Hello,

We build welding equipment and sell it through dealers, who install and service it. Many of their customers are small shops making seat frames, racks and trailers. We want to offer them our own six-axis arc welding robot arm, floor mounted, at about 300 a year. It belongs in the middle of the market: price matters a good deal, but a robot that stands still costs us a dealer.

The arm must reach 1441 mm from its first axis to the wrist centre and carry 5 kg, torch included, with the load's centre up to 100 mm in front of the tool flange and 50 mm off its axis. It should repeat within ±0.1 mm. We need at least 150 degrees/s on the three main axes and 500 on the last. The waist should turn 300 degrees and the forearm swing 220 about the elbow. The last 120 mm behind the flange must enter a gap 120 mm wide. Dealers lift the arm with small hoists, so 175 kg at most.

The torch cable must not snag on fixtures or whip about. We use ready-made cables with 30 mm end fittings, which must not bend tighter than a 55 mm radius. After a torch change the wire tip must return to its place.

It has to fit what we have:
- floor plates with four M16 anchors on a 320 mm square and two 12 mm dowels, diagonally opposite about its centre, 320 mm apart lengthwise and 200 mm across
- tools to ISO 9409-1-50-4-M6
- our wire feeder bracket, four M6 on 70 x 98 mm, on the arm
- our separate 220 V cabinet with six servo drives, whose cables end in 16 B and 10 B heavy-duty connectors

Expect spatter, grinding dust and splashes (IP54) at 0 to 45 °C. If the waist or shoulder overruns at full speed, the main structure must survive and the dealer should replace only small, cheap parts. Dealers must also be able to change any cable in the arm without soldering or crimping.

Regards,
Product management

---

**What the reach does to the shoulder**

I start with the stretched arm. I put the shoulder (J2) 200 mm in front of the waist axis (J1) and make the lower arm 615 mm. The forearm axis (J4) lies 220 mm above the elbow (J3), and the wrist centre is 586 mm along it. That gives 200 + 615 + √(586² + 220²) = 1441 mm.

The load's centre may be 100 mm beyond the flange, and the flange is 195 mm from the wrist centre, so the 5 kg hangs 1.54 m from J2. I estimate 18 kg for the lower arm, 16 for the elbow with its drives, 8 for the forearm and 4 for the wrist. J2 then holds 9.81 × (18×0.25 + 16×0.70 + 8×1.07 + 4×1.32 + 5×1.54) ≈ 365 N m. A size 40 cycloidal reducer is rated at 412. Its 6 N m motor through 121:1 offers 726 before losses, so the reducer sets the limit. J1 gets the same set.

This sum also chooses the arm's metal. In iron, the lower arm's casting of about 10 kg would weigh some 26 and add about 40 N m, which uses up most of the reserve. The four moving links beyond J2 are therefore A356-T6. Base and turret load no gravity axis and stay in iron: grey for the base, ductile for the turret.

**Where the elbow motor goes**

A parallel link would let the J3 motor sit at the shoulder. Motor and reducer weigh 8.2 kg, so at the elbow they cost J2 about 50 N m. But a parallelogram locks at its dead centres, 180 degrees apart, and the forearm must swing 220. I put the J3 drive in the elbow and get 253 degrees. The lower arm stands on one side only, so the forearm folds past it.

J3 carries about 120 N m by the same estimates, against 167 from a size 20 reducer. Each carrier is clamped by six bolts. On J2 they are M14 at 130 N m, about 54 kN each; at 0.15 friction they hold 0.15 × 54 × 0.276 m = 2.2 kN m, against a drive peak of 1029 N m. Hardened 24 mm washers keep the pressure on the aluminium near 205 MPa. Under the bare heads it would be about 340.

**A clear way for the torch cable**

A cable slung over the arm is cheap, but it catches on fixtures and swings with every wrist move. I take it along the axes. J4 and J6 get strain wave reducers with 41 mm hollow shafts, and a tube of 37 mm bore in each keeps the cable off the fast shaft. A 30 mm fitting passes with 3.5 mm all round. Between them the cable lies in an open channel under the forearm. As J5 lifts, it lies on a 57 mm radius on the wrist's tail cover.

The motors must leave that way free:
- J4's sits below its axis in the elbow and drives by a 2:1 belt.
- J5's lies across the forearm, with a 1:1 belt.
- J6's rides in a box on top of the wrist. Shafts and bevel gears from the elbow would fill the hollow I have just made; the 0.78 kg motor costs J2 only about 10 N m.

With the wrist's own weight, J5 must hold about 18 N m and has 22. J4 sees the same 18 when the torch points sideways and has 39. J6 needs 5 × 9.81 × 0.05 = 2.5 and has 13. Crossed rollers in the reducers carry the wrist joints. J5 also has a sealed 6805 in the far ear, free to float so that it doesn't fight the reducer.

The speeds are 175, 175, 185, 330, 360 and 600 degrees/s. J5 then runs its motor at 360/6 × 100 = 6000 rpm, its top speed.

**Getting wires past six joints**

A hollow J1 reducer would take the harness up the middle, but the motor would have to move aside and drive through another gear. I keep the motor upright on the axis, with its pinion straight in the reducer, and lay the harness in a loop of 135 mm radius round the pedestal. Conduits arch over J2 and J3, with the harness inside the lower arm between them.

At J4 the wrist's leads roll in a U round the reducer, in a greased acetal chute. At J5 the J6 leads become flat bands coiled on a spool, so they bend but don't twist. The trunks and the wrist's leads have plugs slim enough to be drawn through the links.

**Overrun**

At 175 degrees/s and full stretch I estimate 73 kg m² about J1, rotor included: ½ × 73 × 3.05² = 340 J. J2 brings about 290. Rubber pads small enough to fit would bottom out and pass the blow to the castings. I use mild steel cups, 15 mm across and 36 long, that fold at about 25 kN over 18 mm and absorb 450 J. Cups of 28 mm would absorb 350, too little at the waist once a 6 kg feeder on the elbow brings the blow to about 365. The extra length costs J1 5 degrees of travel and J2 3.5. Each is held by one M4 screw and is thrown away after a crash. Hardened 16 mm sleeves round the screws of the waist lug and the shoulder stop take the shear. J3 brings far less energy, and stops on polyurethane pads.

**Making 300 a year**

Sand casting suits the six main castings; die casting tools of this size would not pay back. Cores make the harness rooms. Walls are mostly 6 to 8 mm, with 1.2 degrees of draft and 2.5 mm to machine off. Seats that set an axis are cut in one set-up where the tool can reach both: the lower arm's J2 and J3 seats, for example.

Lids are laser-cut sheet on machined seats with gaskets. Pulleys and tubes are turned, motor plates and stops milled. The spool, its clamp and the tail cover are sintered PA12. The loop chute is moulded, because it needs smooth walls and comes out of a simple two-part tool.

**Assembly and service**

The turret, with its J1 drive, is lowered onto the pedestal and bolted from below. The J2 drive, lower arm, elbow, forearm and wrist follow. Belts are tensioned by sliding the motor plates. The J4 motor, its belt and the plugs inside the elbow are behind one hatch. Grease goes in beside each cycloidal joint's motor and comes out beyond the reducer. A dowel and a diamond pin in each joint of the torch bracket, and a key pin for the torch itself, bring the tip back.

**Check against the request**

- Reach: met, 1441 mm.
- Load: met on estimated weights without a feeder or the torch cable, with J2 the tightest at 365 of 412 N m. The links must be weighed. A 6 kg feeder would bring J2 to about 410, too close to call on estimates.
- Speeds: met by gearing, 175 at the slowest main axis against 150, and 600 on the last against 500. The hollow reducers' drag, which I put at 0.3 N m, is to be measured.
- Travel: met, 325 degrees at the waist against 300, and 253 at the elbow against 220.
- Wrist gap: met across the wrist, which is about 101 mm wide over the last 120 mm. It is 135 mm high, so it must enter the gap upright.
- Mass: to be weighed. I expect 156.5 kg with the torch, going by robots of this reach.
- Repeatability, IP54 and 0 to 45 °C: to be tested.
- Torch cable: fittings pass, and the tail cover's curve meets the 55 mm limit. The whole J5 travel is to be tried with a real cable, which must neither snag nor whip where its way is open.
- Torch change: located by pins; the tip's return is to be tested.
- Floor plate and feeder bracket: met, with 18 mm holes on a 320 mm square, 12 mm dowels 320 x 200 mm apart, and four M6 on 70 x 98 mm.
- Connectors: 16 B and 10 B, as asked. Their inserts and pin assignment must still be matched to your cabinet's; please send its wiring plan.
- Tool flange: met, with four M6 and a 6 mm dowel hole on a 50 mm circle. Most tools centre on the 63 mm register. The inner recess is opened to 37 mm for the torch cable, so it can't centre a tool by itself. For tools that centre there, a loose steel ring, 31.5 mm inside, comes in the box. It fits closely in a 39 mm seat, 7 deep, whose step keeps it from slipping back into the cable's tube. It stays out while a torch is fitted, so the model doesn't show it.
- Overrun: to be tested, and the folding force needs a crush test. By the sums, 25 kN over 18 mm takes 450 J, against about 365 at the waist with a 6 kg feeder on the elbow. But a drive that still pushes with its peak 1029 N m adds about 95 J there, 460 in all, and 150 J at the shoulder. Either the cups must take more, or the torque must be shown to be off by then.
- Cable changes: met if the cables to the 16 B and 10 B connectors are ordered with their contacts already crimped on. In the base, each of the three encoder cables brings its battery cores out on a small plug, which goes into a socket on the battery board. Spliced at the 10 B connector, they would need crimping at every change. Further up, ready-made leads go in without soldering or crimping, but the forearm must come off to change those at J4.
- Price: not costed. It needs quotes for 300 a year before release.

The weak spots come from my own choices, and the first is still open: a feeder on the elbow uses up J2's reserve. The 47 N m left hold about 6 kg there, if the links weigh what I estimate; what does yours weigh? A heavier feeder, or heavier links, would eat into the 5 kg payload, so J2 would then need a larger reducer, at more cost. The 37 mm way is tight for thicker cables; I keep the slim wrist instead. J5 lifts only 105 degrees, against 130 down, because the J6 motor's box would meet the forearm. I also expect small shrinkage voids in the base's floor and the wrist's near flank, away from threads and fits, and will have the first castings sectioned there. The foundry must add risers or chills until those spots are sound.

I won't release the model below before the links, your feeder and the torch cable are weighed.

design.py (build123d, millimetres) builds the pieces and their assembly, and ends with product, the parts list, where each made piece names the folder of its shop programs. Its other words: bodies: what moves as one, the first standing still; joins: how the copies of a body hold; joints: a tree, each at 0 in the pose drawn; couples: gears, screws, belts and cables; cables: drawn only; order: each copy with the way it comes from, and how far; show: about six seconds of the product at work; stands: false if it is held, hung or bolted down; mounted: what a wall, door or bench holds; yearly: how many are made in a year; spec: the ratings, loads, sizes and flows of such a product; drives: what moves each axis; tools: tool points with their payload. Part 1 of 5:

FILE: design.py
"""Six-axis arc welding robot with a hollow forearm and wrist: 5 kg, 1441 mm."""

import math
from functools import cache
from typing import NamedTuple

from build123d import *


# ---------------------------------------------------------------- axes and pose
SHOULDER_OUT, SHOULDER_UP = 200, 450      # J2 from J1 and from the floor
ARM_LENGTH = 615                          # J2 to J3
ROLL_OFFSET = 220                         # J3 to the J4 line
FOREARM_LENGTH = 586                      # along J4 to the wrist centre
FLANGE_OUT = 195                          # wrist centre to the tool flange
LEAN, RISE, DROOP = 29.5, 28.5, 17        # lower arm back from upright, forearm up, torch down
SHOULDER = (-SHOULDER_OUT, SHOULDER_UP)
ELBOW_END = (0, ARM_LENGTH)
ROLL_AXIS = (0, ROLL_OFFSET)

# Each link is drawn in its own frame. The robot reaches toward -x; the lower arm is on the -y side.
FLOOR = Location()
ARM = Pos(-SHOULDER_OUT, 0, SHOULDER_UP) * Rot(0, LEAN, 0)
ELBOW = ARM * Pos(0, 0, ARM_LENGTH) * Rot(0, RISE - LEAN, 0)
FOREARM = ELBOW * Pos(-FOREARM_LENGTH, 0, ROLL_OFFSET)
WRIST = FOREARM * Rot(0, -RISE - DROOP, 0)

# ---------------------------------------------------------------- shop sizes
DRAFT = 1.2                               # degrees on cast walls
STOCK = 2.5                               # on cast faces that are machined
FIT = 0.04                                # a bought pilot is this much under its seat
DIAMOND_PLAY = 0.02                       # and a diamond pin's head under its shank, f7
LEAD_IN = 0.6
PITCH = {3: 0.5, 4: 0.7, 5: 0.8, 6: 1, 8: 1.25, 10: 1.5, 12: 1.5, 14: 2, 16: 1.5, 25: 1.5, 32: 1.5}
CLEAR = {3: 3.4, 4: 4.5, 5: 5.5, 6: 6.6, 8: 9, 10: 11, 14: 15.5}
HEAD = {3: 5.5, 4: 7, 5: 8.5, 6: 10, 8: 13, 10: 16, 14: 21}
KEY = {3: 2.5, 4: 3, 5: 4, 6: 5, 8: 6, 10: 8, 14: 12}
CORD, GROOVE_DEEP, GROOVE_WIDE = 2, 1.55, 2.7   # O-rings, squeezed by 22%
BOLT_RING = {10: 12, 14: 16}              # bore of the O-ring that keeps the grease from a carrier bolt
WASHER = {10: (10.5, 18, 1.6), 14: (15, 24, 2.5)}     # ISO 7092
PLUG_THREAD, PLUG_SEAT = 12, 20           # grease ports
RUBBER_PRESS = 0.4                        # a rubber plug is this much larger than its hole, each side
GASKET, GASKET_SET = 1, 0.8               # a cover's gasket, free and screwed down
SEAM, SEAL_WIDE, SEAL_DEEP = 2, 4, 3      # the seams of J1 and J4, and the grooves of their lip seals
MARK_WIDE, MARK_DEEP = 4, 1.5             # an axis is at zero when a key of this width lies in the marks of both its links
STOP_PIN, STOP_PIN_PRESS = (8, 20), 0.02  # hardened dowels take the blow off the stops' screws
STOP_SLEEVE = (16, 11, 16)                # on J1 and J2 they are sleeves round the screws: outside, bore, length
CONDUIT_D = 25                            # the harness over J2 and J3
TUBE_D, TUBE_BORE, TUBE_COLLAR = 40, 37, (50, 3)      # the tubes that take the torch cable through J4 and J6


# ---------------------------------------------------------------- bought drives
class Cycloid(NamedTuple):
    """A two-crank cycloidal reducer. Heights count from its output face toward the motor."""
    flange_d: float
    pilot_d: float
    output_d: float
    length: float
    flange: tuple
    circle: float
    screw: int
    bolt: int
    bolt_row: tuple       # the middle bolt's x, and the outer bolts' x and y
    module: float
    motor_at: float


class Servo(NamedTuple):
    """An AC servo motor. Heights count from its flange face toward the encoder."""
    frame: float
    body: float
    cap: float
    pilot_d: float
    circle: float
    screw: int
    flange: float
    shaft_d: float
    shaft: float
    sockets: tuple        # threads of its power and its encoder connector, which can't be mixed up

    @property
    def large(self):
        """A large motor has a tapped shaft, an O-ring in its face, and its connectors at the side."""
        return self.frame > 60


class Wave(NamedTuple):
    """A strain wave reducer. Heights count from the outer face of its flange."""
    flange_d: float
    flange: float
    body_d: float
    ring_d: float
    length: float
    circle: float
    screw: int
    count: int
    ring_circle: float
    ring_screw: int
    ring_count: int
    shaft_ds: tuple       # of the fast shaft, at the flange's end and at the ring's
    bore: float
    shaft: tuple


RV40 = Cycloid(190, 160, 136, 76, (24, 48), 175, 8, 14, (42, 39, 28), 1, 146)
RV20 = Cycloid(145, 123, 105, 65, (20, 40), 133, 6, 10, (32, 30, 22), 0.7, 121)
CASE_SCREWS, RING_PINS, PINION_TEETH, CRANK_TEETH = 16, 40, 18, 54
RV_RATIO = 1 + RING_PINS * CRANK_TEETH // PINION_TEETH
REGISTER = 6                              # depth of the seats that centre the carriers
GEAR_BAND = (8, 18)
BIG = Servo(110, 162, 63, 95, 130, 8, 14, 19, 55, (23, 17))
MEDIUM = Servo(80, 150, 50, 70, 90, 6, 10, 19, 35, (17, 12))
SMALL = Servo(60, 80, 25, 50, 70, 5, 8, 14, 30, (12, 8))
TINY = Servo(38, 76, 26, 30, 45, 3, 5, 8, 25, (12, 8))
TINY_LONG = TINY._replace(body=88)
PILOT_HIGH = 2.5
SHAFT_KEYS = {8: (3, 1.2), 14: (5, 2), 19: (6, 2.5)}      # DIN 6885: a key's width, and how far it stands proud of that shaft
KEYWAY_LONG, CHIP_ROOM = 20, 4
KEY_PLAY = 0.06                           # where set screws lock a hub, its keyway is the free fit of DIN 6885, D10
INPUT_D, INPUT_SCREWS, INPUT_CIRCLE = 54, 6, 48           # a hollow fast shaft takes its pulley on a pilot, with M3 screws in its end
ROLL_WAVE = Wave(110, 12, 90, 85, 46, 102, 4, 12, 77, 4, 8, (46, INPUT_D), TUBE_D + 1, (2, 70.5))
BEND_WAVE = Wave(70, 12, 58, 50, 30, 64, 3, 8, 26, 5, 6, (8, 8), 0, (-11, 17))
TWIST_WAVE = Wave(90, 10, 78, 70, 38, 84, 3, 12, 54, 3, 8, (INPUT_D, 46), TUBE_D + 1, (-6, 34))
ROLL_RATIO, BEND_RATIO, TWIST_RATIO = 50, 100, 30

# HTD 5M belts, 9 wide, set with a spring balance on the motor to 60 N a span on J4 and 30 N on J5 and J6
BELT_PITCH, BELT_WIDE, BELT_BACK, PITCH_LINE = 5, 9, 1.6, 0.57
PULLEY_FACE, PULLEY_RIM, GROOVE_D, GROOVE_DEPTH = 10, 1.5, 3.2, 2.2
MOTOR_TEETH, ROLL_TEETH, TWIST_TEETH = 20, 40, 38
ROLL_CENTRES, BEND_CENTRES, TWIST_CENTRES = 111.4, 160, 50.5   # belts of 375, 420 and 250


# ---------------------------------------------------------------- sketches
def polar(r, angle, at=(0, 0)):
    return (at[0] + r * math.cos(math.radians(angle)), at[1] + r * math.sin(math.radians(angle)))


def ring_of(count, d, at=(0, 0), start=0):
    return [polar(d / 2, start + 360 * k / count, at) for k in range(count)]


def four(u, v, at=(0, 0)):
    return [(at[0] + a * u, at[1] + b * v) for a, b in ((1, 1), (-1, 1), (-1, -1), (1, -1))]


def disc(d, at=(0, 0)):
    return Face(Wire.make_circle(d / 2, Plane(origin=(*at, 0))))


def wrap(circles, grow=0):
    """The outline of a band laid anticlockwise round circles (u, v, r); a negative r is a hollow corner."""
    circles = [(Vector(u, v), r + grow) for u, v, r in circles]
    normals = [math.degrees(math.atan2((b - a).Y, (b - a).X) - math.acos((ra - rb) / (b - a).length))
               for (a, ra), (b, rb) in zip(circles, circles[1:] + circles[:1])]
    edges = []
    for k, (centre, r) in enumerate(circles):
        came, goes = normals[k - 1], normals[k]
        sweep = (goes - came) % 360 if r > 0 else -((came - goes) % 360)
        if r:
            edges.append(Edge.make_three_point_arc(*(centre + polar(r, came + sweep * t) for t in (0, 0.5, 1))))
        ahead, r_ahead = circles[(k + 1) % len(circles)]
        edges.append(Edge.make_line(centre + polar(r, goes), ahead + polar(r_ahead, goes)))
    return Face(Wire(edges))


def shape(corners):
    """A polygon, anticlockwise, through corners (u, v) or (u, v, radius)."""
    circles = []
    for k, corner in enumerate(corners):
        before, here, after = (Vector(corners[i % len(corners)][:2]) for i in (k - 1, k, k + 1))
        a, b, r = (before - here).normalized(), (after - here).normalized(), sum(corner[2:])
        centre = here + (a + b).normalized() * (r / math.sin(math.radians(a.get_angle(b)) / 2))
        circles.append((centre.X, centre.Y, r if b.cross(a).Z > 0 else -r))
    return wrap(circles)


def rect(u0, u1, v0, v1, r=0):
    return shape([(u0, v0, r), (u1, v0, r), (u1, v1, r), (u0, v1, r)])


def slot(a, b, wide):
    return wrap([(*a, wide / 2), (*b, wide / 2)])


def hexagon(flats):
    return shape(ring_of(6, flats / math.cos(math.pi / 6)))


def sector(radii, angles, r, grow=0, inset=0):
    """A piece of a ring round the origin, with rounded corners; its ends stand back from their radial lines by inset."""
    apex = polar(inset / math.sin(math.radians(angles[1] - angles[0]) / 2), sum(angles) / 2)
    with BuildSketch(mode=Mode.PRIVATE) as piece:
        Circle(radii[1] + grow)
        Circle(radii[0] - grow, mode=CUT)
        Polygon(apex, polar(2 * radii[1], angles[0] - grow, apex), polar(2 * radii[1], angles[1] + grow, apex), align=None, mode=COMMON)
        fillet(piece.vertices(), r)
    return piece.face()


def both_sides(half):
    """The corners of an outline that is symmetric about v = 0, from those below it."""
    return half + [(u, -v, *r) for u, v, *r in reversed(half) if v]


# ---------------------------------------------------------------- features
# A sketch square to X is drawn in (y, z), one square to Y in (x, z), one square to Z in (x, y).
SKETCH = {"X": Plane.YZ, "Y": Plane.XZ, "Z": Plane.XY}
AXIS = {"X": Vector(1, 0, 0), "Y": Vector(0, 1, 0), "Z": Vector(0, 0, 1)}
CUT, COMMON = Mode.SUBTRACT, Mode.INTERSECT


def sign(side):
    return 1 if side[0] == "+" else -1


def point(axis, level, at=(0, 0)):
    return SKETCH[axis].from_local_coords(at) + AXIS[axis] * level


def seat(side, level, at=(0, 0), turn=0):
    """A place on a face: z points out of that side."""
    plane = Plane(point(side[1], level, at), x_dir=SKETCH[side[1]].x_dir, z_dir=AXIS[side[1]] * sign(side))
    return plane.location * Rot(0, 0, turn)


def prism(outline, axis, start, end, mode=Mode.ADD):
    """Extrudes a sketch between two levels."""
    sketch = Pos(AXIS[axis] * min(start, end)) * (SKETCH[axis] * outline)
    extrude(sketch, abs(end - start), dir=AXIS[axis], mode=mode)


def turned(profile, axis="Z", at=(0, 0), mode=Mode.ADD):
    """Revolves a profile of (radius, level) or (radius, level, corner radius)."""
    revolve(seat("+" + axis, 0, at) * (Plane.XZ * shape(profile)), Axis(point(axis, 0, at), AXIS[axis]), mode=mode)


def drafted(outline, axis, parting, *ends, edge=0, draft=DRAFT, mode=Mode.ADD):
    """Extrudes a sketch with draft from the parting to each end, and rounds the edge there."""
    for end in ends:
        half = Solid.extrude_taper(outline, Vector(0, 0, abs(end - parting)), draft)
        if edge:
            half = half.fillet(edge, half.faces().sort_by(Axis.Z)[-1].edges())
        if (end - parting) * SKETCH[axis].z_dir.dot(AXIS[axis]) < 0:
            half = half.mirror(Plane.XY)
        add(Pos(AXIS[axis] * parting) * (SKETCH[axis] * half), mode=mode)


class Flat(NamedTuple):
    """A face milled right across, from that side down to its level."""
    name: str
    side: str
    level: float
    outline: Face
    depth: float = STOCK


class Rim(NamedTuple):
    """A ring-shaped face between two diameters."""
    name: str
    side: str
    level: float
    d: float
    inner: float
    at: tuple = (0, 0)
    depth: float = STOCK

    @property
    def outline(self):
        return Face(disc(self.d, self.at).outer_wire(), [disc(self.inner, self.at).outer_wire()])


class Pocket(NamedTuple):
    """A pocket whose floor lies at that level."""
    name: str
    side: str
    level: float
    outline: Face
    depth: float = STOCK


class Bore(NamedTuple):
    """A round pocket whose floor lies at that level. cored: the hole that is there before; lead: the level of its chamfered mouth;
    in_line: it is finished from the other side, together with the seat that it lines up with."""
    name: str
    side: str
    level: float
    d: float
    depth: float
    at: tuple = (0, 0)
    cored: float = 0
    lead: float = None
    in_line: bool = False


class Holes(NamedTuple):
    """Holes that start at that level: "drill", "ream", "tap" (blind), "tap through" or "counterbore".
    point: the angle of the drill's cone, where that is their floor."""
    name: str
    side: str
    level: float
    spots: list
    d: float
    depth: float
    kind: str = "drill"
    frame: Location = Location()
    point: float = 180

    def places(self, grip=0):
        """Where screws sit that clamp a piece of that thickness on these holes."""
        return [self.frame * seat(self.side, self.level + sign(self.side) * grip, spot) for spot in self.spots]


class Port(NamedTuple):
    """A hole square through a slanted wall, drilled or tapped."""
    mouth: Plane
    d: float
    depth: float
    tapped: bool = False


def hole_profile(holes):
    r, deep, cone = holes.d / 2, holes.depth, math.tan(math.radians(20))
    if holes.kind != "tap":
        return [(0, -deep - r * math.tan(math.radians(90 - holes.point / 2))), (r, -deep), (r, 0), (0, 0)]
    core, drilled = r - PITCH[holes.d] / 2, deep + 2 * PITCH[holes.d]
    return [(0, -drilled - core * cone), (core, -drilled), (core, -deep), (r, -deep), (r, 0), (0, 0)]


def machine(*features):
    """Cuts milled and drilled features into the piece that is being built."""
    for f in features:
        if isinstance(f, Port):
            add(f.mouth * Pos(0, 0, -f.depth) * Solid.make_cylinder(f.d / 2, f.depth + 2), mode=CUT)
            continue
        out = sign(f.side)
        if isinstance(f, Holes):
            tool = Solid.revolve(Plane.XZ * shape(hole_profile(f)), 360, Axis.Z)
            add([place * tool for place in f.places()], mode=CUT)
        elif isinstance(f, Bore):
            prism(disc(f.d, f.at), f.side[1], f.level, f.level + out * f.depth, CUT)
            if f.lead is not None:
                cone = Solid.make_cone(f.d / 2 - LEAD_IN, f.d / 2 + LEAD_IN, 2 * LEAD_IN)
                add(seat(f.side, f.lead - out * 2 * LEAD_IN, f.at) * cone, mode=CUT)
        else:
            prism(f.outline, f.side[1], f.level, f.level + out * (f.depth + 1), CUT)


def finished(shell, rooms, features):
    """A casting: its outer body, less what the cores keep free, less what is machined."""
    with BuildPart() as piece:
        add(shell)
        for room in rooms:
            add(room, mode=CUT)
        machine(*features)
    return piece.part


def zero_mark(side, level, start, end):
    return Pocket("zero mark", side, level - sign(side) * MARK_DEEP, slot(start, end, MARK_WIDE), MARK_DEEP)


def seal_groove(side, level, r):
    return Rim("seal groove", side, level - sign(side) * SEAL_DEEP, 2 * (r + SEAL_WIDE), 2 * r, depth=SEAL_DEEP)


def stop_pin_holes(side, level, spots, press=0):
    return Holes("dowel holes", side, level, spots, STOP_PIN[0] - press, STOP_PIN[1] / 2 + 0.5, "ream")


def sleeve_holes(side, level, spots, press=0):
    """Those that grip the sleeves are milled into the stops; those in the links are drilled in a jig."""
    return Holes("sleeve holes", side, level, spots, STOP_SLEEVE[0] - press, STOP_SLEEVE[2] / 2 + 0.8, "ream", point=140 if press else 118)


def carrier_bolts(rv, at=(0, 0)):
    middle, u, v = rv.bolt_row
    return four(u, v, at) + [(at[0] + middle, at[1]), (at[0] - middle, at[1])]


def bolt_ring_seats(rv, side, level, at=(0, 0)):
    return [Bore("O-ring seat", side, level - sign(side) * GROOVE_DEEP, BOLT_RING[rv.bolt] + 2 * CORD, GROOVE_DEEP, spot)
            for spot in carrier_bolts(rv, at)]


def case_screws(rv, at=(0, 0)):
    return ring_of(CASE_SCREWS, rv.circle, at)


def motor_screws(motor, at=(0, 0)):
    return ring_of(4, motor.circle, at, 45)


# ================================================================ base
FOOT, FOOT_THICK, FOOT_PAD, PAD_HIGH = 365, 20, 60, 24
# The four M10 holes in the foot take jacking screws, or the eyebolts that the robot is slung by, with J2 at 45 degrees back and J3 at 80 down.
ANCHORS, JACK_HOLES = four(160, 160), four(135, 164)
FLOOR_PINS = [(160, -100), (-160, 100)]      # two dowels of 12 place the robot on its floor plate
DRUM_R, DRUM_TOP, DRUM_WALL, STRIP_WIDE, DRUM_SEAM = 181, 222, 8, 30, 192
RIM_INSIDE, WAIST_SEAL_R = 162, 167
BOX_HALF, BOX_BACK, BOX_TOP, BOX_WALL, SHEET = 119, 270, 205, 7, 2
VENT_X, VENT_Z = 246, 126
WAIST_FACE, PEDESTAL_R, CARRIER_WEB, BASE_FLOOR = 137, 77, 18, 15    # the pedestal under the J1 carrier
# The old grease of J1 leaves between the carrier bolts, by a pipe through the drum on the far side
OUTLET_ANGLE, OUTLET_Z, OUTLET_START, GREASE_WAY, PIPE_END, PIPE_HOLE = 70, 128, 30, 6, 196, 16
OUTLET = Rot(0, 0, OUTLET_ANGLE) * seat("+X", 0, (0, OUTLET_Z))
PIPE_SEAT, PIPE_WALL = OUTLET * Pos(0, 0, PEDESTAL_R + 3), OUTLET * Pos(0, 0, DRUM_R - 1.5)
LUG_SEAT, LUG_TIP, LUG_HALF, LUG_SCREWS, LUG_BOSS = -176, -218, 14, [(0, 209), (0, 186)], 25
# The zero marks of J1 lie one above the other in two pads on the far side, outside the seal's lip
MARK_PAD_R, MARK_PAD_HALF = 184, 8
WAIST_MARK = ((0, WAIST_SEAL_R + 10), (0, MARK_PAD_R + 3))
LID_FRONT, LID_HALF = 186, 115
LOOP_R, SADDLE_R, SADDLE_SPAN, SADDLE_PAD = 135, 130, 52, 23          # the harness lies round the pedestal

BOX_OPENING, REAR_OPENING = rect(204, 252, -94, 94, 10), rect(-96, 96, 42, 182, 12)
lid_holes = Holes("lid screws", "+Z", BOX_TOP - SHEET, [(261, -90), (261, 0), (261, 90), (196, -104), (196, 104)], 5, 9, "tap")
plate_holes = Holes("connector plate screws", "+X", BOX_BACK, [*four(105, 79, (0, 112)), *four(40, 79, (0, 112)), (-105, 112), (105, 112)], 5, 9, "tap")
lug_holes = Holes("stop lug screws", "-X", LUG_SEAT, LUG_SCREWS, 10, LUG_BOSS, "tap through")
pedestal_holes = Holes("carrier bolts", "-Z", WAIST_FACE - CARRIER_WEB, carrier_bolts(RV40), CLEAR[14], CARRIER_WEB)
base_saddle_holes = Holes("cable saddle screws", "-Z", 0, [(0, SADDLE_R + s * SADDLE_SPAN / 2) for s in (-1, 1)], 5, SADDLE_PAD, "tap through")
base_earth_holes = Holes("earth screws", "-Z", FOOT_THICK, [(223, y) for y in (-2, 35, 72)], 5, BOX_WALL, "tap through")      # in the box's floor
anchor_holes = Holes("anchor holes", "+Z", PAD_HIGH, ANCHORS, 18, PAD_HIGH)
jacking_holes = Holes("jacking holes", "+Z", PAD_HIGH, JACK_HOLES, 10, PAD_HIGH, "tap through")
vent_port = Port(Plane(Pos(VENT_X, -BOX_HALF, FOOT_THICK) * Rot(-DRAFT, 0, 0) * seat("-Y", 0, (0, VENT_Z - FOOT_THICK))), 16, BOX_WALL + 2, True)
base_cuts = [
    Flat("foot", "-Z", 0, rect(-FOOT / 2, FOOT / 2, -FOOT / 2, FOOT / 2)),
    Holes("dowel holes", "-Z", 0, FLOOR_PINS, 12, 11, "ream"),
    base_saddle_holes,
    Rim("rim", "+Z", DRUM_TOP, 2 * MARK_PAD_R + 4, 296),
    seal_groove("+Z", DRUM_TOP, WAIST_SEAL_R),
    zero_mark("+Z", DRUM_TOP, *WAIST_MARK),
    Rim("pedestal", "+Z", WAIST_FACE + REGISTER, 2 * PEDESTAL_R + 6, 118),
    Bore("carrier seat", "+Z", WAIST_FACE, RV40.output_d, REGISTER + STOCK, lead=WAIST_FACE + REGISTER),
    *bolt_ring_seats(RV40, "+Z", WAIST_FACE),
    pedestal_holes._replace(side="+Z", level=WAIST_FACE),
    Holes("grease way", "+Z", WAIST_FACE, [polar(OUTLET_START, OUTLET_ANGLE)], GREASE_WAY + 2, 12, "counterbore"),
    Pocket("lid seat", "+Z", lid_holes.level, rect(LID_FRONT - 0.5, BOX_BACK + 16, -BOX_HALF - 12, BOX_HALF + 12, 11), SHEET),
    lid_holes,
    Pocket("stop lug seat", "+Z", 172, rect(LUG_SEAT - 22, LUG_SEAT, -42, 42, 10.5), DRUM_TOP - 172),
]
plate_seat = Flat("plate seat", "+X", BOX_BACK, rect(-BOX_HALF - 1, BOX_HALF + 1, FOOT_THICK - 1, BOX_TOP + 1))
pedestal_cuts = [Bore("bolt seat", "-Z", pedestal_holes.level, 122, STOCK)]
base_jig_cuts = [base_earth_holes, plate_holes, lug_holes, sleeve_holes("-X", LUG_SEAT, LUG_SCREWS), vent_port,
                 Port(Plane(PIPE_WALL), PIPE_HOLE, DRUM_WALL + 3), Holes("J1 grease outlet", "+Z", 0, [(0, 0)], PLUG_THREAD, 11, "tap", PIPE_SEAT),
                 Port(Plane(PIPE_SEAT * Pos(0, 0, -12)), GREASE_WAY, PEDESTAL_R - 9 - OUTLET_START)]


@cache
def base_shell():
    half = FOOT / 2
    with BuildPart() as shell:
        drafted(rect(-half, half, -half, half, 12), "Z", FOOT_THICK, -STOCK)
        for u, v in four(half - FOOT_PAD / 2 - 0.5, half - FOOT_PAD / 2 - 0.5):
            drafted(rect(u - FOOT_PAD / 2, u + FOOT_PAD / 2, v - FOOT_PAD / 2, v + FOOT_PAD / 2, 11.5), "Z", FOOT_THICK, PAD_HIGH)
        drafted(disc(2 * DRUM_R), "Z", FOOT_THICK, DRUM_TOP + STOCK)
        drafted(disc(2 * DRUM_R + 1.2), "Z", FOOT_THICK, DRUM_SEAM)
        # flat strips up the drum, at both sides and in front
        drafted(rect(-STRIP_WIDE / 2 - 2, STRIP_WIDE / 2 + 2, 0.2 - half, half - 0.2), "Z", FOOT_THICK, DRUM_TOP - 26)
        drafted(rect(0.2 - half, 0, -STRIP_WIDE / 2 - 4, STRIP_WIDE / 2 + 4), "Z", FOOT_THICK, DRUM_TOP + STOCK)
        drafted(rect(100, BOX_BACK + STOCK + 6, -BOX_HALF, BOX_HALF, 6), "Z", FOOT_THICK, BOX_TOP, edge=1.5)
        lean = (DRUM_TOP - FOOT_THICK) * math.tan(math.radians(DRAFT))      # the rib that ends in the zero mark's pad
        drafted(rect(-MARK_PAD_HALF - lean, MARK_PAD_HALF + lean, DRUM_R - 15, MARK_PAD_R + lean, 7), "Z", FOOT_THICK, DRUM_TOP + STOCK)
    return shell.part


@cache
def base_rooms():
    inside, seat_z = DRUM_R - DRUM_WALL, WAIST_FACE + STOCK
    with BuildPart() as well:      # room for the harness loop, and the box
        turned([(0, seat_z), (62, seat_z), (62, seat_z + REGISTER), (PEDESTAL_R, seat_z + REGISTER), (PEDESTAL_R, 116),
                (95, BASE_FLOOR, 8), (inside, BASE_FLOOR, 8), (inside - 3, DRUM_TOP - 22), (RIM_INSIDE, DRUM_TOP - 12),
                (RIM_INSIDE - 1, DRUM_TOP + 30), (0, DRUM_TOP + 30)])
        prism(rect(-DRUM_R, LUG_SEAT + LUG_BOSS, -26, 26, 6), "Z", 172, DRUM_TOP + STOCK + 1, CUT)
        prism(rect(-10, 10, 80, DRUM_R), "Z", 0, SADDLE_PAD, CUT)
        add(PIPE_SEAT * Solid.make_cylinder(PLUG_SEAT / 2 + 1, 11, Plane.XY.reverse()), mode=CUT)
        side, floor = BOX_HALF - BOX_WALL, FOOT_THICK + BOX_WALL
        prism(shape([(-side, floor, 6), (side, floor, 6), (side - 4, 189, 6), (4 - side, 189, 6)]), "X", 120, BOX_BACK - 14)
        prism(REAR_OPENING, "X", BOX_BACK - 15, BOX_BACK + STOCK)
        prism(rect(-BOX_HALF - 8, BOX_HALF + 8, FOOT_THICK - 8, BOX_TOP + 8), "X", BOX_BACK + STOCK, BOX_BACK + 30)
        prism(BOX_OPENING, "Z", 185, BOX_TOP + 25)
    with BuildPart() as under:     # the pedestal is hollow from below
        top = pedestal_holes.level - STOCK
        turned([(0, -30), (87, -30), (87, 0), (64, top, 3), (0, top)])
    return well.part, under.part


def make_base():
    return finished(base_shell(), base_rooms(), [*base_cuts, plate_seat, *pedestal_cuts, anchor_holes, jacking_holes, *base_jig_cuts])


# ================================================================ turret
SKIRT_BOTTOM, DECK = DRUM_TOP + SEAM, 285
BOSS_R, BOSS_NEAR, BOSS_FAR, NECK_FAR = 105, -44, 84, 68
SHOULDER_FACE = -76                        # y of the J2 carrier's face
SHROUD_R, SHROUD_WALL, SHROUD_TOP, SHROUD_SLOPE = 88, 8, 362, 0.48
HOOD_TOP, HOOD_BACK, HOOD_HALF, HOOD_WING = 327, 214, 64, (148, -104)
NECK_EYE, NECK_BLEND = (-128, 309), 30
WAIST_CASE, WAIST_MOTOR = WAIST_FACE + RV40.flange[1], WAIST_FACE + RV40.motor_at
SHOULDER_CASE, SHOULDER_MOTOR = SHOULDER_FACE + RV40.flange[1], SHOULDER_FACE + RV40.motor_at
NECK = [(-179, 270), (-40, 270), (-40, 392), (-76, 400, 14), (-99, 446), (-200, 470), (-255, 364), (-180, 326, 50)]
HOOD = both_sides([(45, -HOOD_HALF - 4), (*HOOD_WING, 5), (HOOD_BACK, -HOOD_HALF, 8), (HOOD_BACK + 1.5, 0)])
DECK_PAD, BRACKET_PAD = 289, -186
INLET_R, DECK_SADDLE_X, HOLDER_AT = 66, 30, (-30, 156)
HOOD_EXIT = (122, 59.5)                    # the harness leaves the hood through an insert under the lid
SADDLE_WIDE, SADDLE_INSIDE, SADDLE_HIGH = 14, 34, 23
NOTCH_FLOOR = HOOD_TOP + GASKET_SET - SADDLE_HIGH
BUFFER = (20, 15, 12)                      # the pads of the J3 stop
CUP_D, CUP_BORE, CUP_LONG, CUP_FLOOR, CUP_EDGE = 15, 11.5, 36, 3, 0.5     # the crush cups of the J1 and J2 stops
# The dog of the J1 stop is let into the hood's floor, and carries its cups on a rib
WAIST_STOP, DOG_ENDS, DOG_HALF, DOG_SUNK, DOG_CUP = 163, (186, 210), 36, 12, (202, 215)
LANDINGS, LANDING_Y = (-82, -22), -22      # faces in the neck, radial to J2, that the shoulder stop lands on


def dog_half(x):
    """The sides of the dog's rib are slanted, so that its cups land square on the lug."""
    slant = math.radians(180 - WAIST_STOP)
    return x * math.tan(slant) - (LUG_HALF + CUP_LONG) / math.cos(slant)


def dog_outline(grow=0):
    return rect(DOG_ENDS[0] - grow, DOG_ENDS[1] + grow, -DOG_HALF - grow, DOG_HALF + grow, 5.5)


waist_case_holes = Holes("J1 case screws", "-Z", WAIST_CASE, case_screws(RV40), 8, 15, "tap")
waist_motor_holes = Holes("J1 motor screws", "+Z", WAIST_MOTOR, motor_screws(BIG), 8, 14, "tap")
shoulder_case_holes = Holes("J2 case screws", "-Y", SHOULDER_CASE, case_screws(RV40, SHOULDER), 8, 15, "tap")
shoulder_motor_holes = Holes("J2 motor screws", "+Y", SHOULDER_MOTOR, motor_screws(BIG, SHOULDER), 8, 14, "tap")
hood_holes = Holes("hood lid screws", "+Z", HOOD_TOP, [(206, -56), (206, 56), (151, -95), (151, 95), (76, -58), (76, 58)], 4, 8, "tap")
dog_holes = Holes("stop dog screws", "-Z", SKIRT_BOTTOM + DOG_SUNK, [(sum(DOG_ENDS) / 2, s * (DOG_HALF - 10)) for s in (-1, 1)], 6, 11, "tap")
deck_saddle_holes = Holes("cable saddle screws", "+Z", DECK_PAD, [(DECK_SADDLE_X, LOOP_R + s * SADDLE_SPAN / 2) for s in (-1, 1)], 5, 9, "tap")
holder_hole = Holes("conduit holder screw", "+Z", DECK_PAD, [HOLDER_AT], 5, 9, "tap")
# Four holes hold the turret on the mill, and are plugged afterwards
deck_tooling_holes = Holes("tooling holes", "-Z", 273, [(100, -82), (100, 82), (-70, 115), (-68, 143)], CLEAR[6], 16)
# Grease goes in beside each motor and comes out beyond the reducer
waist_inlet = Holes("J1 grease inlet", "+Z", WAIST_MOTOR, [(INLET_R, 0)], PLUG_THREAD, 11, "tap")
shoulder_inlet = Holes("J2 grease inlet", "+Y", SHOULDER_MOTOR, [polar(INLET_R, 90, SHOULDER)], PLUG_THREAD, 22, "tap through")
turret_earth_holes = Holes("earth screws", "+Y", SHOULDER_MOTOR, [polar(INLET_R + 1, a, SHOULDER) for a in (-10, 10)], 5, 10, "tap")
bracket_holes = Holes("bracket holes", "-Y", BRACKET_PAD, [(0, 252), (0, 271)], 6, 8, "tap")
turret_cuts = [
    Rim("J1 case seat", "-Z", WAIST_CASE, 204, 150),
    Bore("J1 case bore", "-Z", WAIST_CASE + 27, RV40.pilot_d, 27, cored=RV40.pilot_d - 2 * STOCK, lead=WAIST_CASE),
    waist_case_holes,
    Rim("skirt", "-Z", SKIRT_BOTTOM, 460, 330),
    zero_mark("-Z", SKIRT_BOTTOM, *WAIST_MARK),
    Pocket("stop dog seat", "-Z", dog_holes.level, dog_outline(0.05), DOG_SUNK),
    dog_holes,
    Pocket("J1 motor seat", "+Z", WAIST_MOTOR, rect(-57, 57, -57, 57, 11), STOCK),
    Bore("J1 motor bore", "+Z", WAIST_MOTOR - 24, BIG.pilot_d, 24, cored=BIG.pilot_d - 2 * STOCK, lead=WAIST_MOTOR, in_line=True),
    Bore("plug seat", "+Z", WAIST_MOTOR, PLUG_SEAT, STOCK, waist_inlet.spots[0]),
    waist_motor_holes,
    Pocket("hood lid seat", "+Z", HOOD_TOP, rect(66, 232, -120, 120, 11), 6),
    Pocket("harness notch", "+Z", NOTCH_FLOOR, rect(HOOD_EXIT[0] - SADDLE_INSIDE / 2, HOOD_EXIT[0] + SADDLE_INSIDE / 2, 44, 76, 6.5),
           HOOD_TOP - NOTCH_FLOOR),
    Pocket("saddle seat", "+Z", DECK_PAD, rect(HOLDER_AT[0] - 19, DECK_SADDLE_X + 14, LOOP_R - 42, LOOP_R + 44, 11), STOCK + 1),
    hood_holes, deck_saddle_holes, holder_hole,
    Rim("J2 boss face", "-Y", BOSS_NEAR, 2 * BOSS_R + 4, 172, SHOULDER),
    zero_mark("-Y", BOSS_NEAR, polar(BOSS_R - 3, 180, SHOULDER), polar(BOSS_R + 2, 180, SHOULDER)),
    *[Pocket("stop landing", "-Y", LANDING_Y, Pos(SHOULDER) * sector((BOSS_R + 0.6, outer), angles, 5.5), LANDING_Y - BOSS_NEAR)
      for outer, angles in ((145, (LANDINGS[0] - 30, LANDINGS[0])), (150, (LANDINGS[1], LANDINGS[1] + 22)))],
    Bore("J2 case seat", "-Y", SHOULDER_CASE, RV40.flange_d + 1, 16, SHOULDER, 150),
    Bore("J2 case bore", "-Y", SHOULDER_CASE + 27, RV40.pilot_d, 27, SHOULDER, RV40.pilot_d - 2 * STOCK, SHOULDER_CASE),
    shoulder_case_holes,
    Holes("bracket hole", "-Y", BOSS_NEAR, [(-174, 334)], 8, 6, "tap"),
    Bore("J2 motor seat", "+Y", SHOULDER_MOTOR, 162, STOCK, SHOULDER, 86),
    Bore("J2 motor bore", "+Y", SHOULDER_MOTOR - 24, BIG.pilot_d, 24, SHOULDER, BIG.pilot_d - 2 * STOCK, SHOULDER_MOTOR, in_line=True),
    shoulder_motor_holes, shoulder_inlet, turret_earth_holes,
]
turret_jig_cuts = [bracket_holes, waist_inlet, Port(Plane(waist_inlet.places(-12)[0]), GREASE_WAY, 42)]


@cache
def turret_shell():
    crown = DECK + DRUM_R * math.tan(math.radians(DRAFT))
    with BuildPart() as shell:
        prism(disc(2 * DRUM_R), "Z", WAIST_CASE - 10, crown + 1)
        prism(shape([(-200, 170), (200, 170), (200, DECK - 0.4), (0, crown), (-200, DECK - 0.4)]), "X", -200, 200, COMMON)
        drafted(shape(NECK), "Y", 0, BOSS_NEAR, NECK_FAR, edge=5)
        drafted(disc(2 * BOSS_R + 1, SHOULDER), "Y", 0, BOSS_NEAR - STOCK)
        drafted(disc(2 * BOSS_R + 1, SHOULDER), "Y", 0, BOSS_FAR, edge=6)
        prism(disc(2 * SHROUD_R), "Z", 270, 400)
        blend = Vector(-math.sqrt((SHROUD_R + NECK_BLEND) ** 2 - (BOSS_NEAR - NECK_BLEND) ** 2), BOSS_NEAR - NECK_BLEND)
        prism(shape([(blend.X, 0), (blend.X, blend.Y), (0, 0)]) - disc(2 * NECK_BLEND + 0.2, (blend.X, blend.Y)), "Z", 270, 398)
        prism(shape(HOOD), "Z", SKIRT_BOTTOM - 8, HOOD_TOP + 6)
        drafted(rect(-19, 19, 238, DECK - 0.5, 3), "Y", -170, BRACKET_PAD)
        drafted(rect(-DRUM_R - 5, -170, 226, 248, 2), "Y", 0, -6, 6)       # pointer over the stop lug
        drafted(rect(-MARK_PAD_HALF, MARK_PAD_HALF, SKIRT_BOTTOM - 8, SKIRT_BOTTOM + 16, 3), "Y", DRUM_R - 8, MARK_PAD_R)      # zero mark
        for u in (-52, 52):                                                # low ribs on the deck
            drafted(rect(u - 4.5, u + 4.5, 278, crown + 3.5), "Y", -55, -160)
        # pad of the cable saddle and the conduit holder
        drafted(rect(HOLDER_AT[0] - 13, DECK_SADDLE_X + 9, 280, DECK_PAD + STOCK + 1.5), "Y", 70, LOOP_R + 36)
    return shell.part


@cache
def turret_rooms():
    raw_bore, raw_pilot = RV40.pilot_d / 2 - STOCK, BIG.pilot_d / 2 - STOCK
    raw_skirt, raw_case = SKIRT_BOTTOM - STOCK, WAIST_CASE - STOCK
    with BuildPart() as deck:      # under the deck, round the hub and through the hood
        turned([(0, 160), (235, 160), (235, raw_skirt), (171, raw_skirt), (171, 273, 8), (78, 273, 8), (78, 252, 10), (98, 212, 10),
                (98, raw_case), (raw_bore, raw_case), (raw_bore, 213), (raw_pilot + 12, 261, 6), (raw_pilot, 261), (raw_pilot, WAIST_MOTOR + STOCK),
                (SHROUD_R - SHROUD_WALL, WAIST_MOTOR + STOCK, 2), (SHROUD_R - SHROUD_WALL, 430), (0, 430)])
        # the shroud's sloping edge, and the top of the hood
        back = (SHROUD_TOP - HOOD_TOP - STOCK) / SHROUD_SLOPE
        prism(shape([(-78, SHROUD_TOP + 78 * SHROUD_SLOPE), (back, HOOD_TOP + STOCK), (235, HOOD_TOP + STOCK), (235, 345),
                     (100, 345), (100, 430), (-78, 430)]), "Y", -112, 112)
        prism(rect(98, 166, -54, 54, 10), "Z", 265, 335)
        prism(rect(150, 199, -50, 50, 10), "Z", 246, 335)
        for spot in dog_holes.spots:
            prism(disc(14, spot), "Z", 240, dog_holes.level + 18, CUT)
        for s in (-1, 1):          # porches under the lid
            corners = [(60, -67), (186, -62, 3), (141, -90, 3), (141, -112), (60, -112)]
            prism(shape([(u, -s * v, *r) for u, v, *r in corners[::s]]), "Z", DECK + 3, 335)
    with BuildPart() as boss:      # grease room of J2
        near, seat_y = BOSS_NEAR - 25, SHOULDER_CASE - STOCK
        turned([(0, near), (93, near), (93, seat_y), (raw_bore, seat_y), (raw_bore, -2), (93, 10, 6), (93, 48, 8), (raw_pilot, 48),
                (raw_pilot, SHOULDER_MOTOR + STOCK), (88, SHOULDER_MOTOR + STOCK, 4), (88, BOSS_FAR + 25), (0, BOSS_FAR + 25)], "Y", SHOULDER)
    with BuildPart() as neck:      # the neck is hollow, and open on both sides
        prism(shape([(-168, 297, 6), (-92, 297, 6), (-96, 388, 4), (-128, 352, 40), (-171, 335, 6)]), "Y", BOSS_NEAR + 10, NECK_FAR - 10)
        prism(disc(34, (NECK_EYE[0], NECK_EYE[1] + 2)), "Y", BOSS_NEAR - 20, NECK_FAR + 20)
    return deck.part, boss.part, neck.part


def make_turret():
    return finished(turret_shell(), turret_rooms(), [deck_tooling_holes, *turret_cuts, *turret_jig_cuts])


# ================================================================ lower arm
ARM_LOW_R, ARM_TOP_R, ARM_WALL, ARM_CROWN = 104, 70, 7, 0.04
ARM_LOW_FACE, ARM_TOP_FACE = BOSS_NEAR - 2, -54
ELBOW_FACE = -66                           # y of the J3 carrier's face
LOW_FLOOR, TOP_FLOOR = SHOULDER_FACE - CARRIER_WEB, -98
ARM_SIDE = [(0, 0, ARM_LOW_R), (853, 303, -800), (453, 486, -400), (0, ARM_LENGTH, ARM_TOP_R), (-453, 486, -400), (-853, 303, -800)]
ARM_ROWS = [  # z, half width, inner y, outer y, half width of the flat, slope of the bevel
    (-112, 104, -52, -99, 88, 0.6), (-55, 104, -52, -115, 86, 0.6), (0, 104, -52, -133, 80, 0.55), (55, 91, -56, -154, 63, 0.5),
    (110, 77, -63, -175, 44, 0.5), (165, 65, -73, -188, 35, 0.55), (220, 57, -80, -192, 32, 0.65), (280, 53, -82, -188, 31, 0.8),
    (340, 53, -78, -179, 31, 0.95), (400, 53, -71, -167, 32, 1.1), (460, 53, -63, -153, 34, 1.2), (520, 54, -58, -137, 40, 1.2),
    (575, 62, -57, -121, 52, 1.0), (635, 70, -57, -108, 60, 0.8), (692, 70, -57, -99, 62, 0.8)]
LOW_RECESS = [(0, 0, 81), (0, 65, 35)]
TOP_RECESS = [(0, ARM_LENGTH, 57), (0, 545, 30)]
ARM_PADS = [(143, -194), (461, -163)]      # z and y of the two pads for the torch cable's clips
PAD_HOLE_PITCH, PAD_BLEND = 26, 4
# Place and y of the harness ports in the inner face: the lower one passes over the J1 motor, the upper one clears the elbow's shelf
ARM_PORTS = [((0, 290), -83), ((-16, 440), -68)]
ARM_EARTHS = [((0, 250), -82.5), ((0, 412), -70.5)]
BLOCK_SEAT, BLOCK_RADII, BLOCK_ANGLES, BLOCK_Z = -62, (111, 141), (52, 128), 126      # the stop of J2, round its axis
ARM_LUG_SEAT, ARM_LUG_RADII, ARM_LUG_ANGLES, ARM_LUG_Z = -55, (82, 106), (234.5, 281.5), 519   # the stop of J3, round its axis

low_bolt_holes = Holes("J2 carrier bolts", "-Y", LOW_FLOOR, carrier_bolts(RV40), CLEAR[14], CARRIER_WEB)
top_bolt_holes = Holes("J3 carrier bolts", "-Y", TOP_FLOOR, carrier_bolts(RV20, ELBOW_END), CLEAR[10], ELBOW_FACE - TOP_FLOOR)
shoulder_outlet = Holes("J2 grease outlet", "-Y", LOW_FLOOR, [(0, 0)], PLUG_THREAD, CARRIER_WEB, "tap through")
elbow_outlet = Holes("J3 grease outlet", "-Y", TOP_FLOOR, [ELBOW_END], PLUG_THREAD, top_bolt_holes.depth, "tap through")
block_holes = Holes("shoulder stop screws", "+Y", BLOCK_SEAT, [polar(BLOCK_Z, 90 + a) for a in (-13, 13)], 10, 30, "tap")
block_sleeves = sleeve_holes("+Y", BLOCK_SEAT, block_holes.spots)
arm_lug_holes = Holes("elbow stop screws", "+Y", ARM_LUG_SEAT, [polar(94, a, ELBOW_END) for a in (252, 268)], 6, 12, "tap")
arm_lug_pin = stop_pin_holes("+Y", ARM_LUG_SEAT, [polar(94, 260, ELBOW_END)])
arm_port_holes = [Holes("conduit port", "+Y", y, [at], CONDUIT_D, 11, "tap through") for at, y in ARM_PORTS]
arm_earth_holes = [Holes("earth screw", "+Y", y, [at], 5, 9, "tap through") for at, y in ARM_EARTHS]
arm_tooling_holes = [Holes("tooling holes", "+Y", level, [(-u, z), (u, z)], CLEAR[6], deep)       # hold it on the mill
                     for level, u, z, deep in ((-68, 9, 88.5, 17), (-56, 21.5, 538, 21))]
# J3 is at zero when a pin goes through this hole, from the upper recess, into the elbow housing
elbow_zero_hole = arm_tooling_holes[1]._replace(name="zero pin hole", spots=arm_tooling_holes[1].spots[1:], d=8, kind="ream")
arm_cuts = [
    Rim("J2 boss face", "+Y", ARM_LOW_FACE, 2 * ARM_LOW_R + 6, 172),
    zero_mark("+Y", ARM_LOW_FACE, polar(ARM_LOW_R - 2, 180), polar(ARM_LOW_R + 3, 180)),
    Bore("room for the case screws", "+Y", -62, RV40.flange_d + 2, 16, cored=156),
    Bore("room for the J2 case", "+Y", SHOULDER_FACE + REGISTER, RV40.pilot_d + 3, 8, cored=126),
    Bore("J2 carrier seat", "+Y", SHOULDER_FACE, RV40.output_d, REGISTER, lead=SHOULDER_FACE + REGISTER),
    Rim("J3 boss face", "+Y", ARM_TOP_FACE, 2 * ARM_TOP_R + 4, 102, ELBOW_END),
    Bore("room for the J3 case", "+Y", ELBOW_FACE + REGISTER, RV20.pilot_d + 3, 6, ELBOW_END, 96),
    Bore("J3 carrier seat", "+Y", ELBOW_FACE, RV20.output_d, REGISTER, ELBOW_END, lead=ELBOW_FACE + REGISTER),
    *bolt_ring_seats(RV40, "+Y", SHOULDER_FACE), *bolt_ring_seats(RV20, "+Y", ELBOW_FACE, ELBOW_END),
    Pocket("shoulder stop seat", "+Y", BLOCK_SEAT, sector(BLOCK_RADII, BLOCK_ANGLES, 6.5, 4, CUP_LONG - 16)),
    Pocket("elbow stop seat", "+Y", ARM_LUG_SEAT, rect(-44, 26, ARM_LUG_Z - 16, ARM_LUG_Z + 12.5, 6.5)),
    *[Bore("port seat", "+Y", y, CONDUIT_D + 11, 6, at) for at, y in ARM_PORTS],
    *[Bore("earth seat", "+Y", y, 18, STOCK, at) for at, y in ARM_EARTHS],
    Pocket("J2 bolt seat", "-Y", LOW_FLOOR, wrap([(0, -10, 60), (44, 39, 11), (-44, 39, 11)])),
    Pocket("J3 bolt seat", "-Y", TOP_FLOOR, wrap([(0, ARM_LENGTH, 53), (-28, 578, 12), (28, 578, 12)])),
    *[Flat("clip pad", "-Y", y, rect(-44, 44, z - 14, z + 14)) for z, y in ARM_PADS],
]
arm_jig_cuts = [low_bolt_holes, top_bolt_holes, shoulder_outlet, elbow_outlet, block_holes, block_sleeves, arm_lug_holes, arm_lug_pin,
                elbow_zero_hole, *arm_port_holes, *arm_earth_holes,
                *[Holes("clip screws", "-Y", y, [(k * PAD_HOLE_PITCH, z) for k in (-1, 0, 1)], 6, 8, "tap") for z, y in ARM_PADS]]


def arm_section(z, half, inner, outer, flat, slope):
    """A crowned outer face between two bevels, and a crowned inner face, carried on past the arm's flanks."""
    def face(level, way, start, steep):
        right = [2, 8, start - 11, start - 5, start, start + 4, start + 7, half + 10]
        poles = [(u, level + way * (ARM_CROWN * abs(u) + steep * max(abs(u) - start, 0)), z) for u in [-u for u in right[::-1]] + right]
        return Edge.make_bspline(poles, [0] * 3 + list(range(len(poles) - 2)) + [len(poles) - 3] * 3, 3)

    front, back = face(outer, 1, flat, slope), face(inner, -1, half - 5, 0.7)
    return Wire([front, Edge.make_line(front @ 1, back @ 1), back, Edge.make_line(back @ 0, front @ 0)])


def arm_pad(circles, root, face):
    """A pad between two levels of y; its raw face falls away from the parting."""
    way, drop = (1 if face > root else -1), 60 * math.tan(math.radians(DRAFT))
    with BuildPart() as pad:
        prism(wrap(circles), "Y", root, face + way)
        prism(shape([(-60, root), (60, root), (60, face - way * drop), (0, face), (-60, face - way * drop)][::way]), "Z", 0, ARM_LENGTH, COMMON)
    return pad.part


@cache
def arm_shell():
    with BuildPart() as shell:
        add(Solid.make_loft([arm_section(*row) for row in ARM_ROWS]))
        prism(wrap(ARM_SIDE), "Y", -220, -30, COMMON)
        outer = min(shell.faces().filter_by(GeomType.BSPLINE), key=lambda face: face.center().Y)
        fillet(outer.edges(), 5)
        prism(disc(2 * ARM_LOW_R), "Y", -78, ARM_LOW_FACE + STOCK)
        prism(disc(2 * ARM_TOP_R, ELBOW_END), "Y", -76, ARM_TOP_FACE + STOCK)
        for z, y in ARM_PADS:
            add(arm_pad([(-28, z, 9), (0, z - 0.8, 9), (28, z, 9), (0, z + 0.8, 9)], y + 30, y - STOCK))
        outer = min(shell.faces().filter_by(GeomType.BSPLINE), key=lambda face: face.center().Y)
        fillet([edge for root in outer.inner_wires() for edge in root.edges()], PAD_BLEND)
        add(arm_pad([(-33, BLOCK_Z - 3, 13), (0, BLOCK_Z - 4, 13), (33, BLOCK_Z - 3, 13), (0, BLOCK_Z + 2, 13)], -78, BLOCK_SEAT + STOCK))
        add(arm_pad([(-29, ARM_LUG_Z + 1.5, 10), (0, ARM_LUG_Z - 2, 10), (8, ARM_LUG_Z + 1, 10), (0, ARM_LUG_Z + 2.4, 10)], -66, ARM_LUG_SEAT + STOCK))
    return shell.part

@cache
def arm_rooms():
    def room(z, half, inner, outer, flat, slope):
        u, low, high = half - ARM_WALL, outer + ARM_WALL + 2, inner - ARM_WALL - 2
        return Pos(0, 0, z) * shape([(flat - 4, low, 6), (u, low + (u - flat + 4) * slope, 6), (u, high, 10),
                                     (-u, high, 10), (-u, low + (u - flat + 4) * slope, 6), (4 - flat, low, 6)]).outer_wire()

    with BuildPart() as hollow:
        add(Solid.make_loft([room(*row) for row in ARM_ROWS[3:13]]))
        prism(rect(-120, 120, 82, 552), "Y", -220, -30, COMMON)
        prism(disc(2 * ARM_LOW_R + 6), "Y", -84, -30, CUT)
        prism(disc(2 * ARM_TOP_R + 6, ELBOW_END), "Y", -76, -30, CUT)
        for spot in block_holes.spots:
            turned([(0, BLOCK_SEAT - 39), (9, BLOCK_SEAT - 39, 4), (14, BLOCK_SEAT - 10), (14, -30), (0, -30)], "Y", spot, CUT)
        prism(slot(*arm_lug_holes.spots, 16), "Y", ARM_LUG_SEAT - 19, -30, CUT)
        for z, y in ARM_PADS:
            prism(rect(-70, 70, z - 9, z + 9), "Y", y - 10, y + 24, CUT)
        prism(wrap(LOW_RECESS), "Y", -205, LOW_FLOOR - STOCK)
        prism(wrap(TOP_RECESS), "Y", -170, TOP_FLOOR - STOCK)
        prism(wrap([(-24, 562, 10), (0, 543, 27), (24, 562, 10)]), "Y", -110, -76)
        for at, y in ARM_PORTS:
            prism(disc(CONDUIT_D - 7, at), "Y", y - 25, y + 30)
    with BuildPart() as low_cup:
        face = ARM_LOW_FACE + STOCK
        turned([(0, SHOULDER_FACE + STOCK), (65, SHOULDER_FACE + STOCK), (65, -67.5), (79, -67.5), (79, -59.5), (93.5, -59.5),
                (93.5, face), (ARM_LOW_R + 3, face), (ARM_LOW_R + 3, face + 20), (0, face + 20)], "Y")
        prism(rect(-20, 20, 70, 99, 6), "Y", arm_tooling_holes[0].level, face)
        prism(rect(-20, 20, 90, 110, 6), "Y", BLOCK_SEAT + STOCK, face + 20)
    with BuildPart() as top_cup:
        face = ARM_TOP_FACE + STOCK
        turned([(0, ELBOW_FACE + STOCK), (50, ELBOW_FACE + STOCK), (50, -57.5), (60.5, -57.5), (60.5, face),
                (ARM_TOP_R + 3, face), (ARM_TOP_R + 3, face + 20), (0, face + 20)], "Y", ELBOW_END)
    return hollow.part, low_cup.part, top_cup.part


def make_lower_arm():
    return finished(arm_shell(), arm_rooms(), arm_tooling_holes + arm_cuts + arm_jig_cuts)


# ================================================================ elbow housing
WEB_NEAR, WEB_FAR, WEB_WALL, ELBOW_R = -34, 49, 6, 103
ROLL_R, ROLL_FRONT, ROLL_BACK = 84, -246, -138
SHELF_HALF, SHELF_LOW, SHELF_TOP, SHELF_END, TROUGH_R = 57, 159, 190, 13, 51
COVER_SEAT, COVER_SEAT_D, ROLL_OPENING = ROLL_BACK - STOCK, 100, 72      # the roll cover lies in a machined recess
FEEDER_HOLES = four(35, 49, (-45, 0))      # the wire feeder's bracket stands on two lands beside the trough
ELBOW_CASE, ELBOW_MOTOR = ELBOW_FACE + RV20.flange[1], ELBOW_FACE + RV20.motor_at
WEB = [(0, 0, ELBOW_R), (2, 172, 10), (-234, 178, 10), (-234, 146, 10), (-293, -92, -200)]
ELBOW_PORT, PORT_SEAT, ROLL_PLUG = (-108, 126), WEB_NEAR - 2, (-181.5, ROLL_OFFSET)
HARNESS_PORT, HARNESS_SEAT, JUNCTION_SEAT = (41, 86), WEB_FAR + 3, -18
STOP_RADII, STOP_ANGLES, STOP_SEAT = (81, 107), (93, 150), WEB_NEAR + 0.5
ROLL_FACE, BULKHEAD = -251, 10             # x of the J4 reducer's flange face
ROLL_RING = ROLL_FACE + ROLL_WAVE.length
ROLL_LIP, BULKHEAD_HOLE = ROLL_RING - 5, 64
# The bulkhead stands on a tube from the back wall. The J4 belt runs inside that tube and leaves it by a window; the wrist's leads roll
# in the ring-shaped room round it, which runs the housing's whole length
STALK_RADII, LOOP_ROOM_R, LOOP_ROOM_END, BELT_WINDOW = (45, 53), 76, ROLL_BACK - 11, (-188, -158, -35, 35)
LEAD_R, LEAD_ANGLE, CLIP_ANGLES = 64.5, -36, (-46, -34)      # their loop runs from the forearm's grommet to a clip in the loop guide
ROLL_MOTOR_X, ROLL_MOTOR_Y, ROLL_PLATE = -150, 4, 10
ROLL_MOTOR_Z = ROLL_OFFSET - math.sqrt(ROLL_CENTRES ** 2 - ROLL_MOTOR_Y ** 2)
BRIDGE_SEAT, BRIDGE_THICK, BRIDGE_FOOT, BRIDGE_PLAY = 38, 8, (-115, -79, 37), 0.06      # the J4 motor's bridge, under the hatch
HATCH_SEAT, HATCH_THICK = WEB_FAR - 0.5, 3
HATCH_WINDOW = [(-160, 75, 8), (12, 78, 8), (12, 141, 8), (-184, 141, 8), (-184, 98, 8)]
HATCH = [(-110, 21, 11), (-80, 21, 11), (-30, 68, 14), (22, 68, 11), (22, 152, 11), (-196, 152, 11), (-196, 100, 11)]


def on_web_edge(near, y):
    """A place on the web's drafted edge, on the straight that passes nearest to that spot."""
    edge = min(wrap(WEB).edges().filter_by(GeomType.LINE), key=lambda edge: edge.distance_to((*near, 0)))
    spot, along = edge.closest_points((*near, 0))[0], edge % 0
    parting = Plane((spot.X, 0, spot.Y), x_dir=(0, 1, 0), z_dir=(along.Y, 0, -along.X))
    return Plane(parting.location * Rot(0, DRAFT, 0) * Pos(y, 0, 0))


def from_elbow(spots):
    """Places on the lower arm, counted from J3."""
    return [(u, v - ARM_LENGTH) for u, v in spots]


def stop_pad_outline(grow=0):
    return sector(STOP_RADII, STOP_ANGLES, 4.5, grow)


def roll_opening():
    """Lets the J4 pulley through, and is notched for a key to each of the reducer's ring screws."""
    with BuildSketch(mode=Mode.PRIVATE) as opening:
        add(disc(ROLL_OPENING, ROLL_AXIS))
        add([disc(HEAD[ROLL_WAVE.ring_screw] + 2, spot) for spot in bulkhead_holes.spots])
    return opening.face()


BREATHER = on_web_edge((-184, 79), 8)
junction_holes = Holes("junction screws", "+Y", JUNCTION_SEAT, [(-5, 122), (5, 99)], 5, 9, "tap")
inner_earth_hole = Holes("earth screw", "+Y", JUNCTION_SEAT, [(-29, 135)], 5, 9, "tap")
harness_thread = Holes("conduit port", "+Y", HARNESS_SEAT, [HARNESS_PORT], CONDUIT_D, HARNESS_SEAT - WEB_FAR + WEB_WALL, "tap through")
bridge_holes = Holes("tension screws", "+Y", BRIDGE_SEAT, [(sum(BRIDGE_FOOT[:2]) / 2, z) for z in (46, 67)], 5, 9.5, "tap")
bridge_seat = Pocket("bridge guide", "+Y", BRIDGE_SEAT,
                     rect(BRIDGE_FOOT[0] - BRIDGE_PLAY / 2, BRIDGE_FOOT[1] + BRIDGE_PLAY / 2, BRIDGE_FOOT[2] - 4, 84, 6.5), HATCH_SEAT - BRIDGE_SEAT)
feeder_holes = Holes("feeder screws", "+Z", SHELF_TOP, FEEDER_HOLES, 6, 10, "tap")
guide_holes = Holes("loop guide screws", "-X", ROLL_LIP, ring_of(3, sum(STALK_RADII), ROLL_AXIS, 90), 3, 7, "tap")
elbow_zero_seat = elbow_zero_hole._replace(side="-Y", level=WEB_NEAR, spots=from_elbow(elbow_zero_hole.spots), depth=6)
port_thread = Holes("conduit port", "-Y", PORT_SEAT, [ELBOW_PORT], 32, WEB_NEAR + WEB_WALL - PORT_SEAT, "tap through")
elbow_case_holes = Holes("J3 case screws", "-Y", ELBOW_CASE, case_screws(RV20), 6, 14, "tap")
elbow_motor_holes = Holes("J3 motor screws", "+Y", ELBOW_MOTOR, motor_screws(MEDIUM), 6, 12, "tap")
elbow_inlet = Holes("J3 grease inlet", "+Y", ELBOW_MOTOR, [polar(50, 180)], PLUG_THREAD, 19, "tap through")
elbow_earth_hole = Holes("earth screw", "+Y", ELBOW_MOTOR, [polar(50, 0)], 5, 10, "tap")
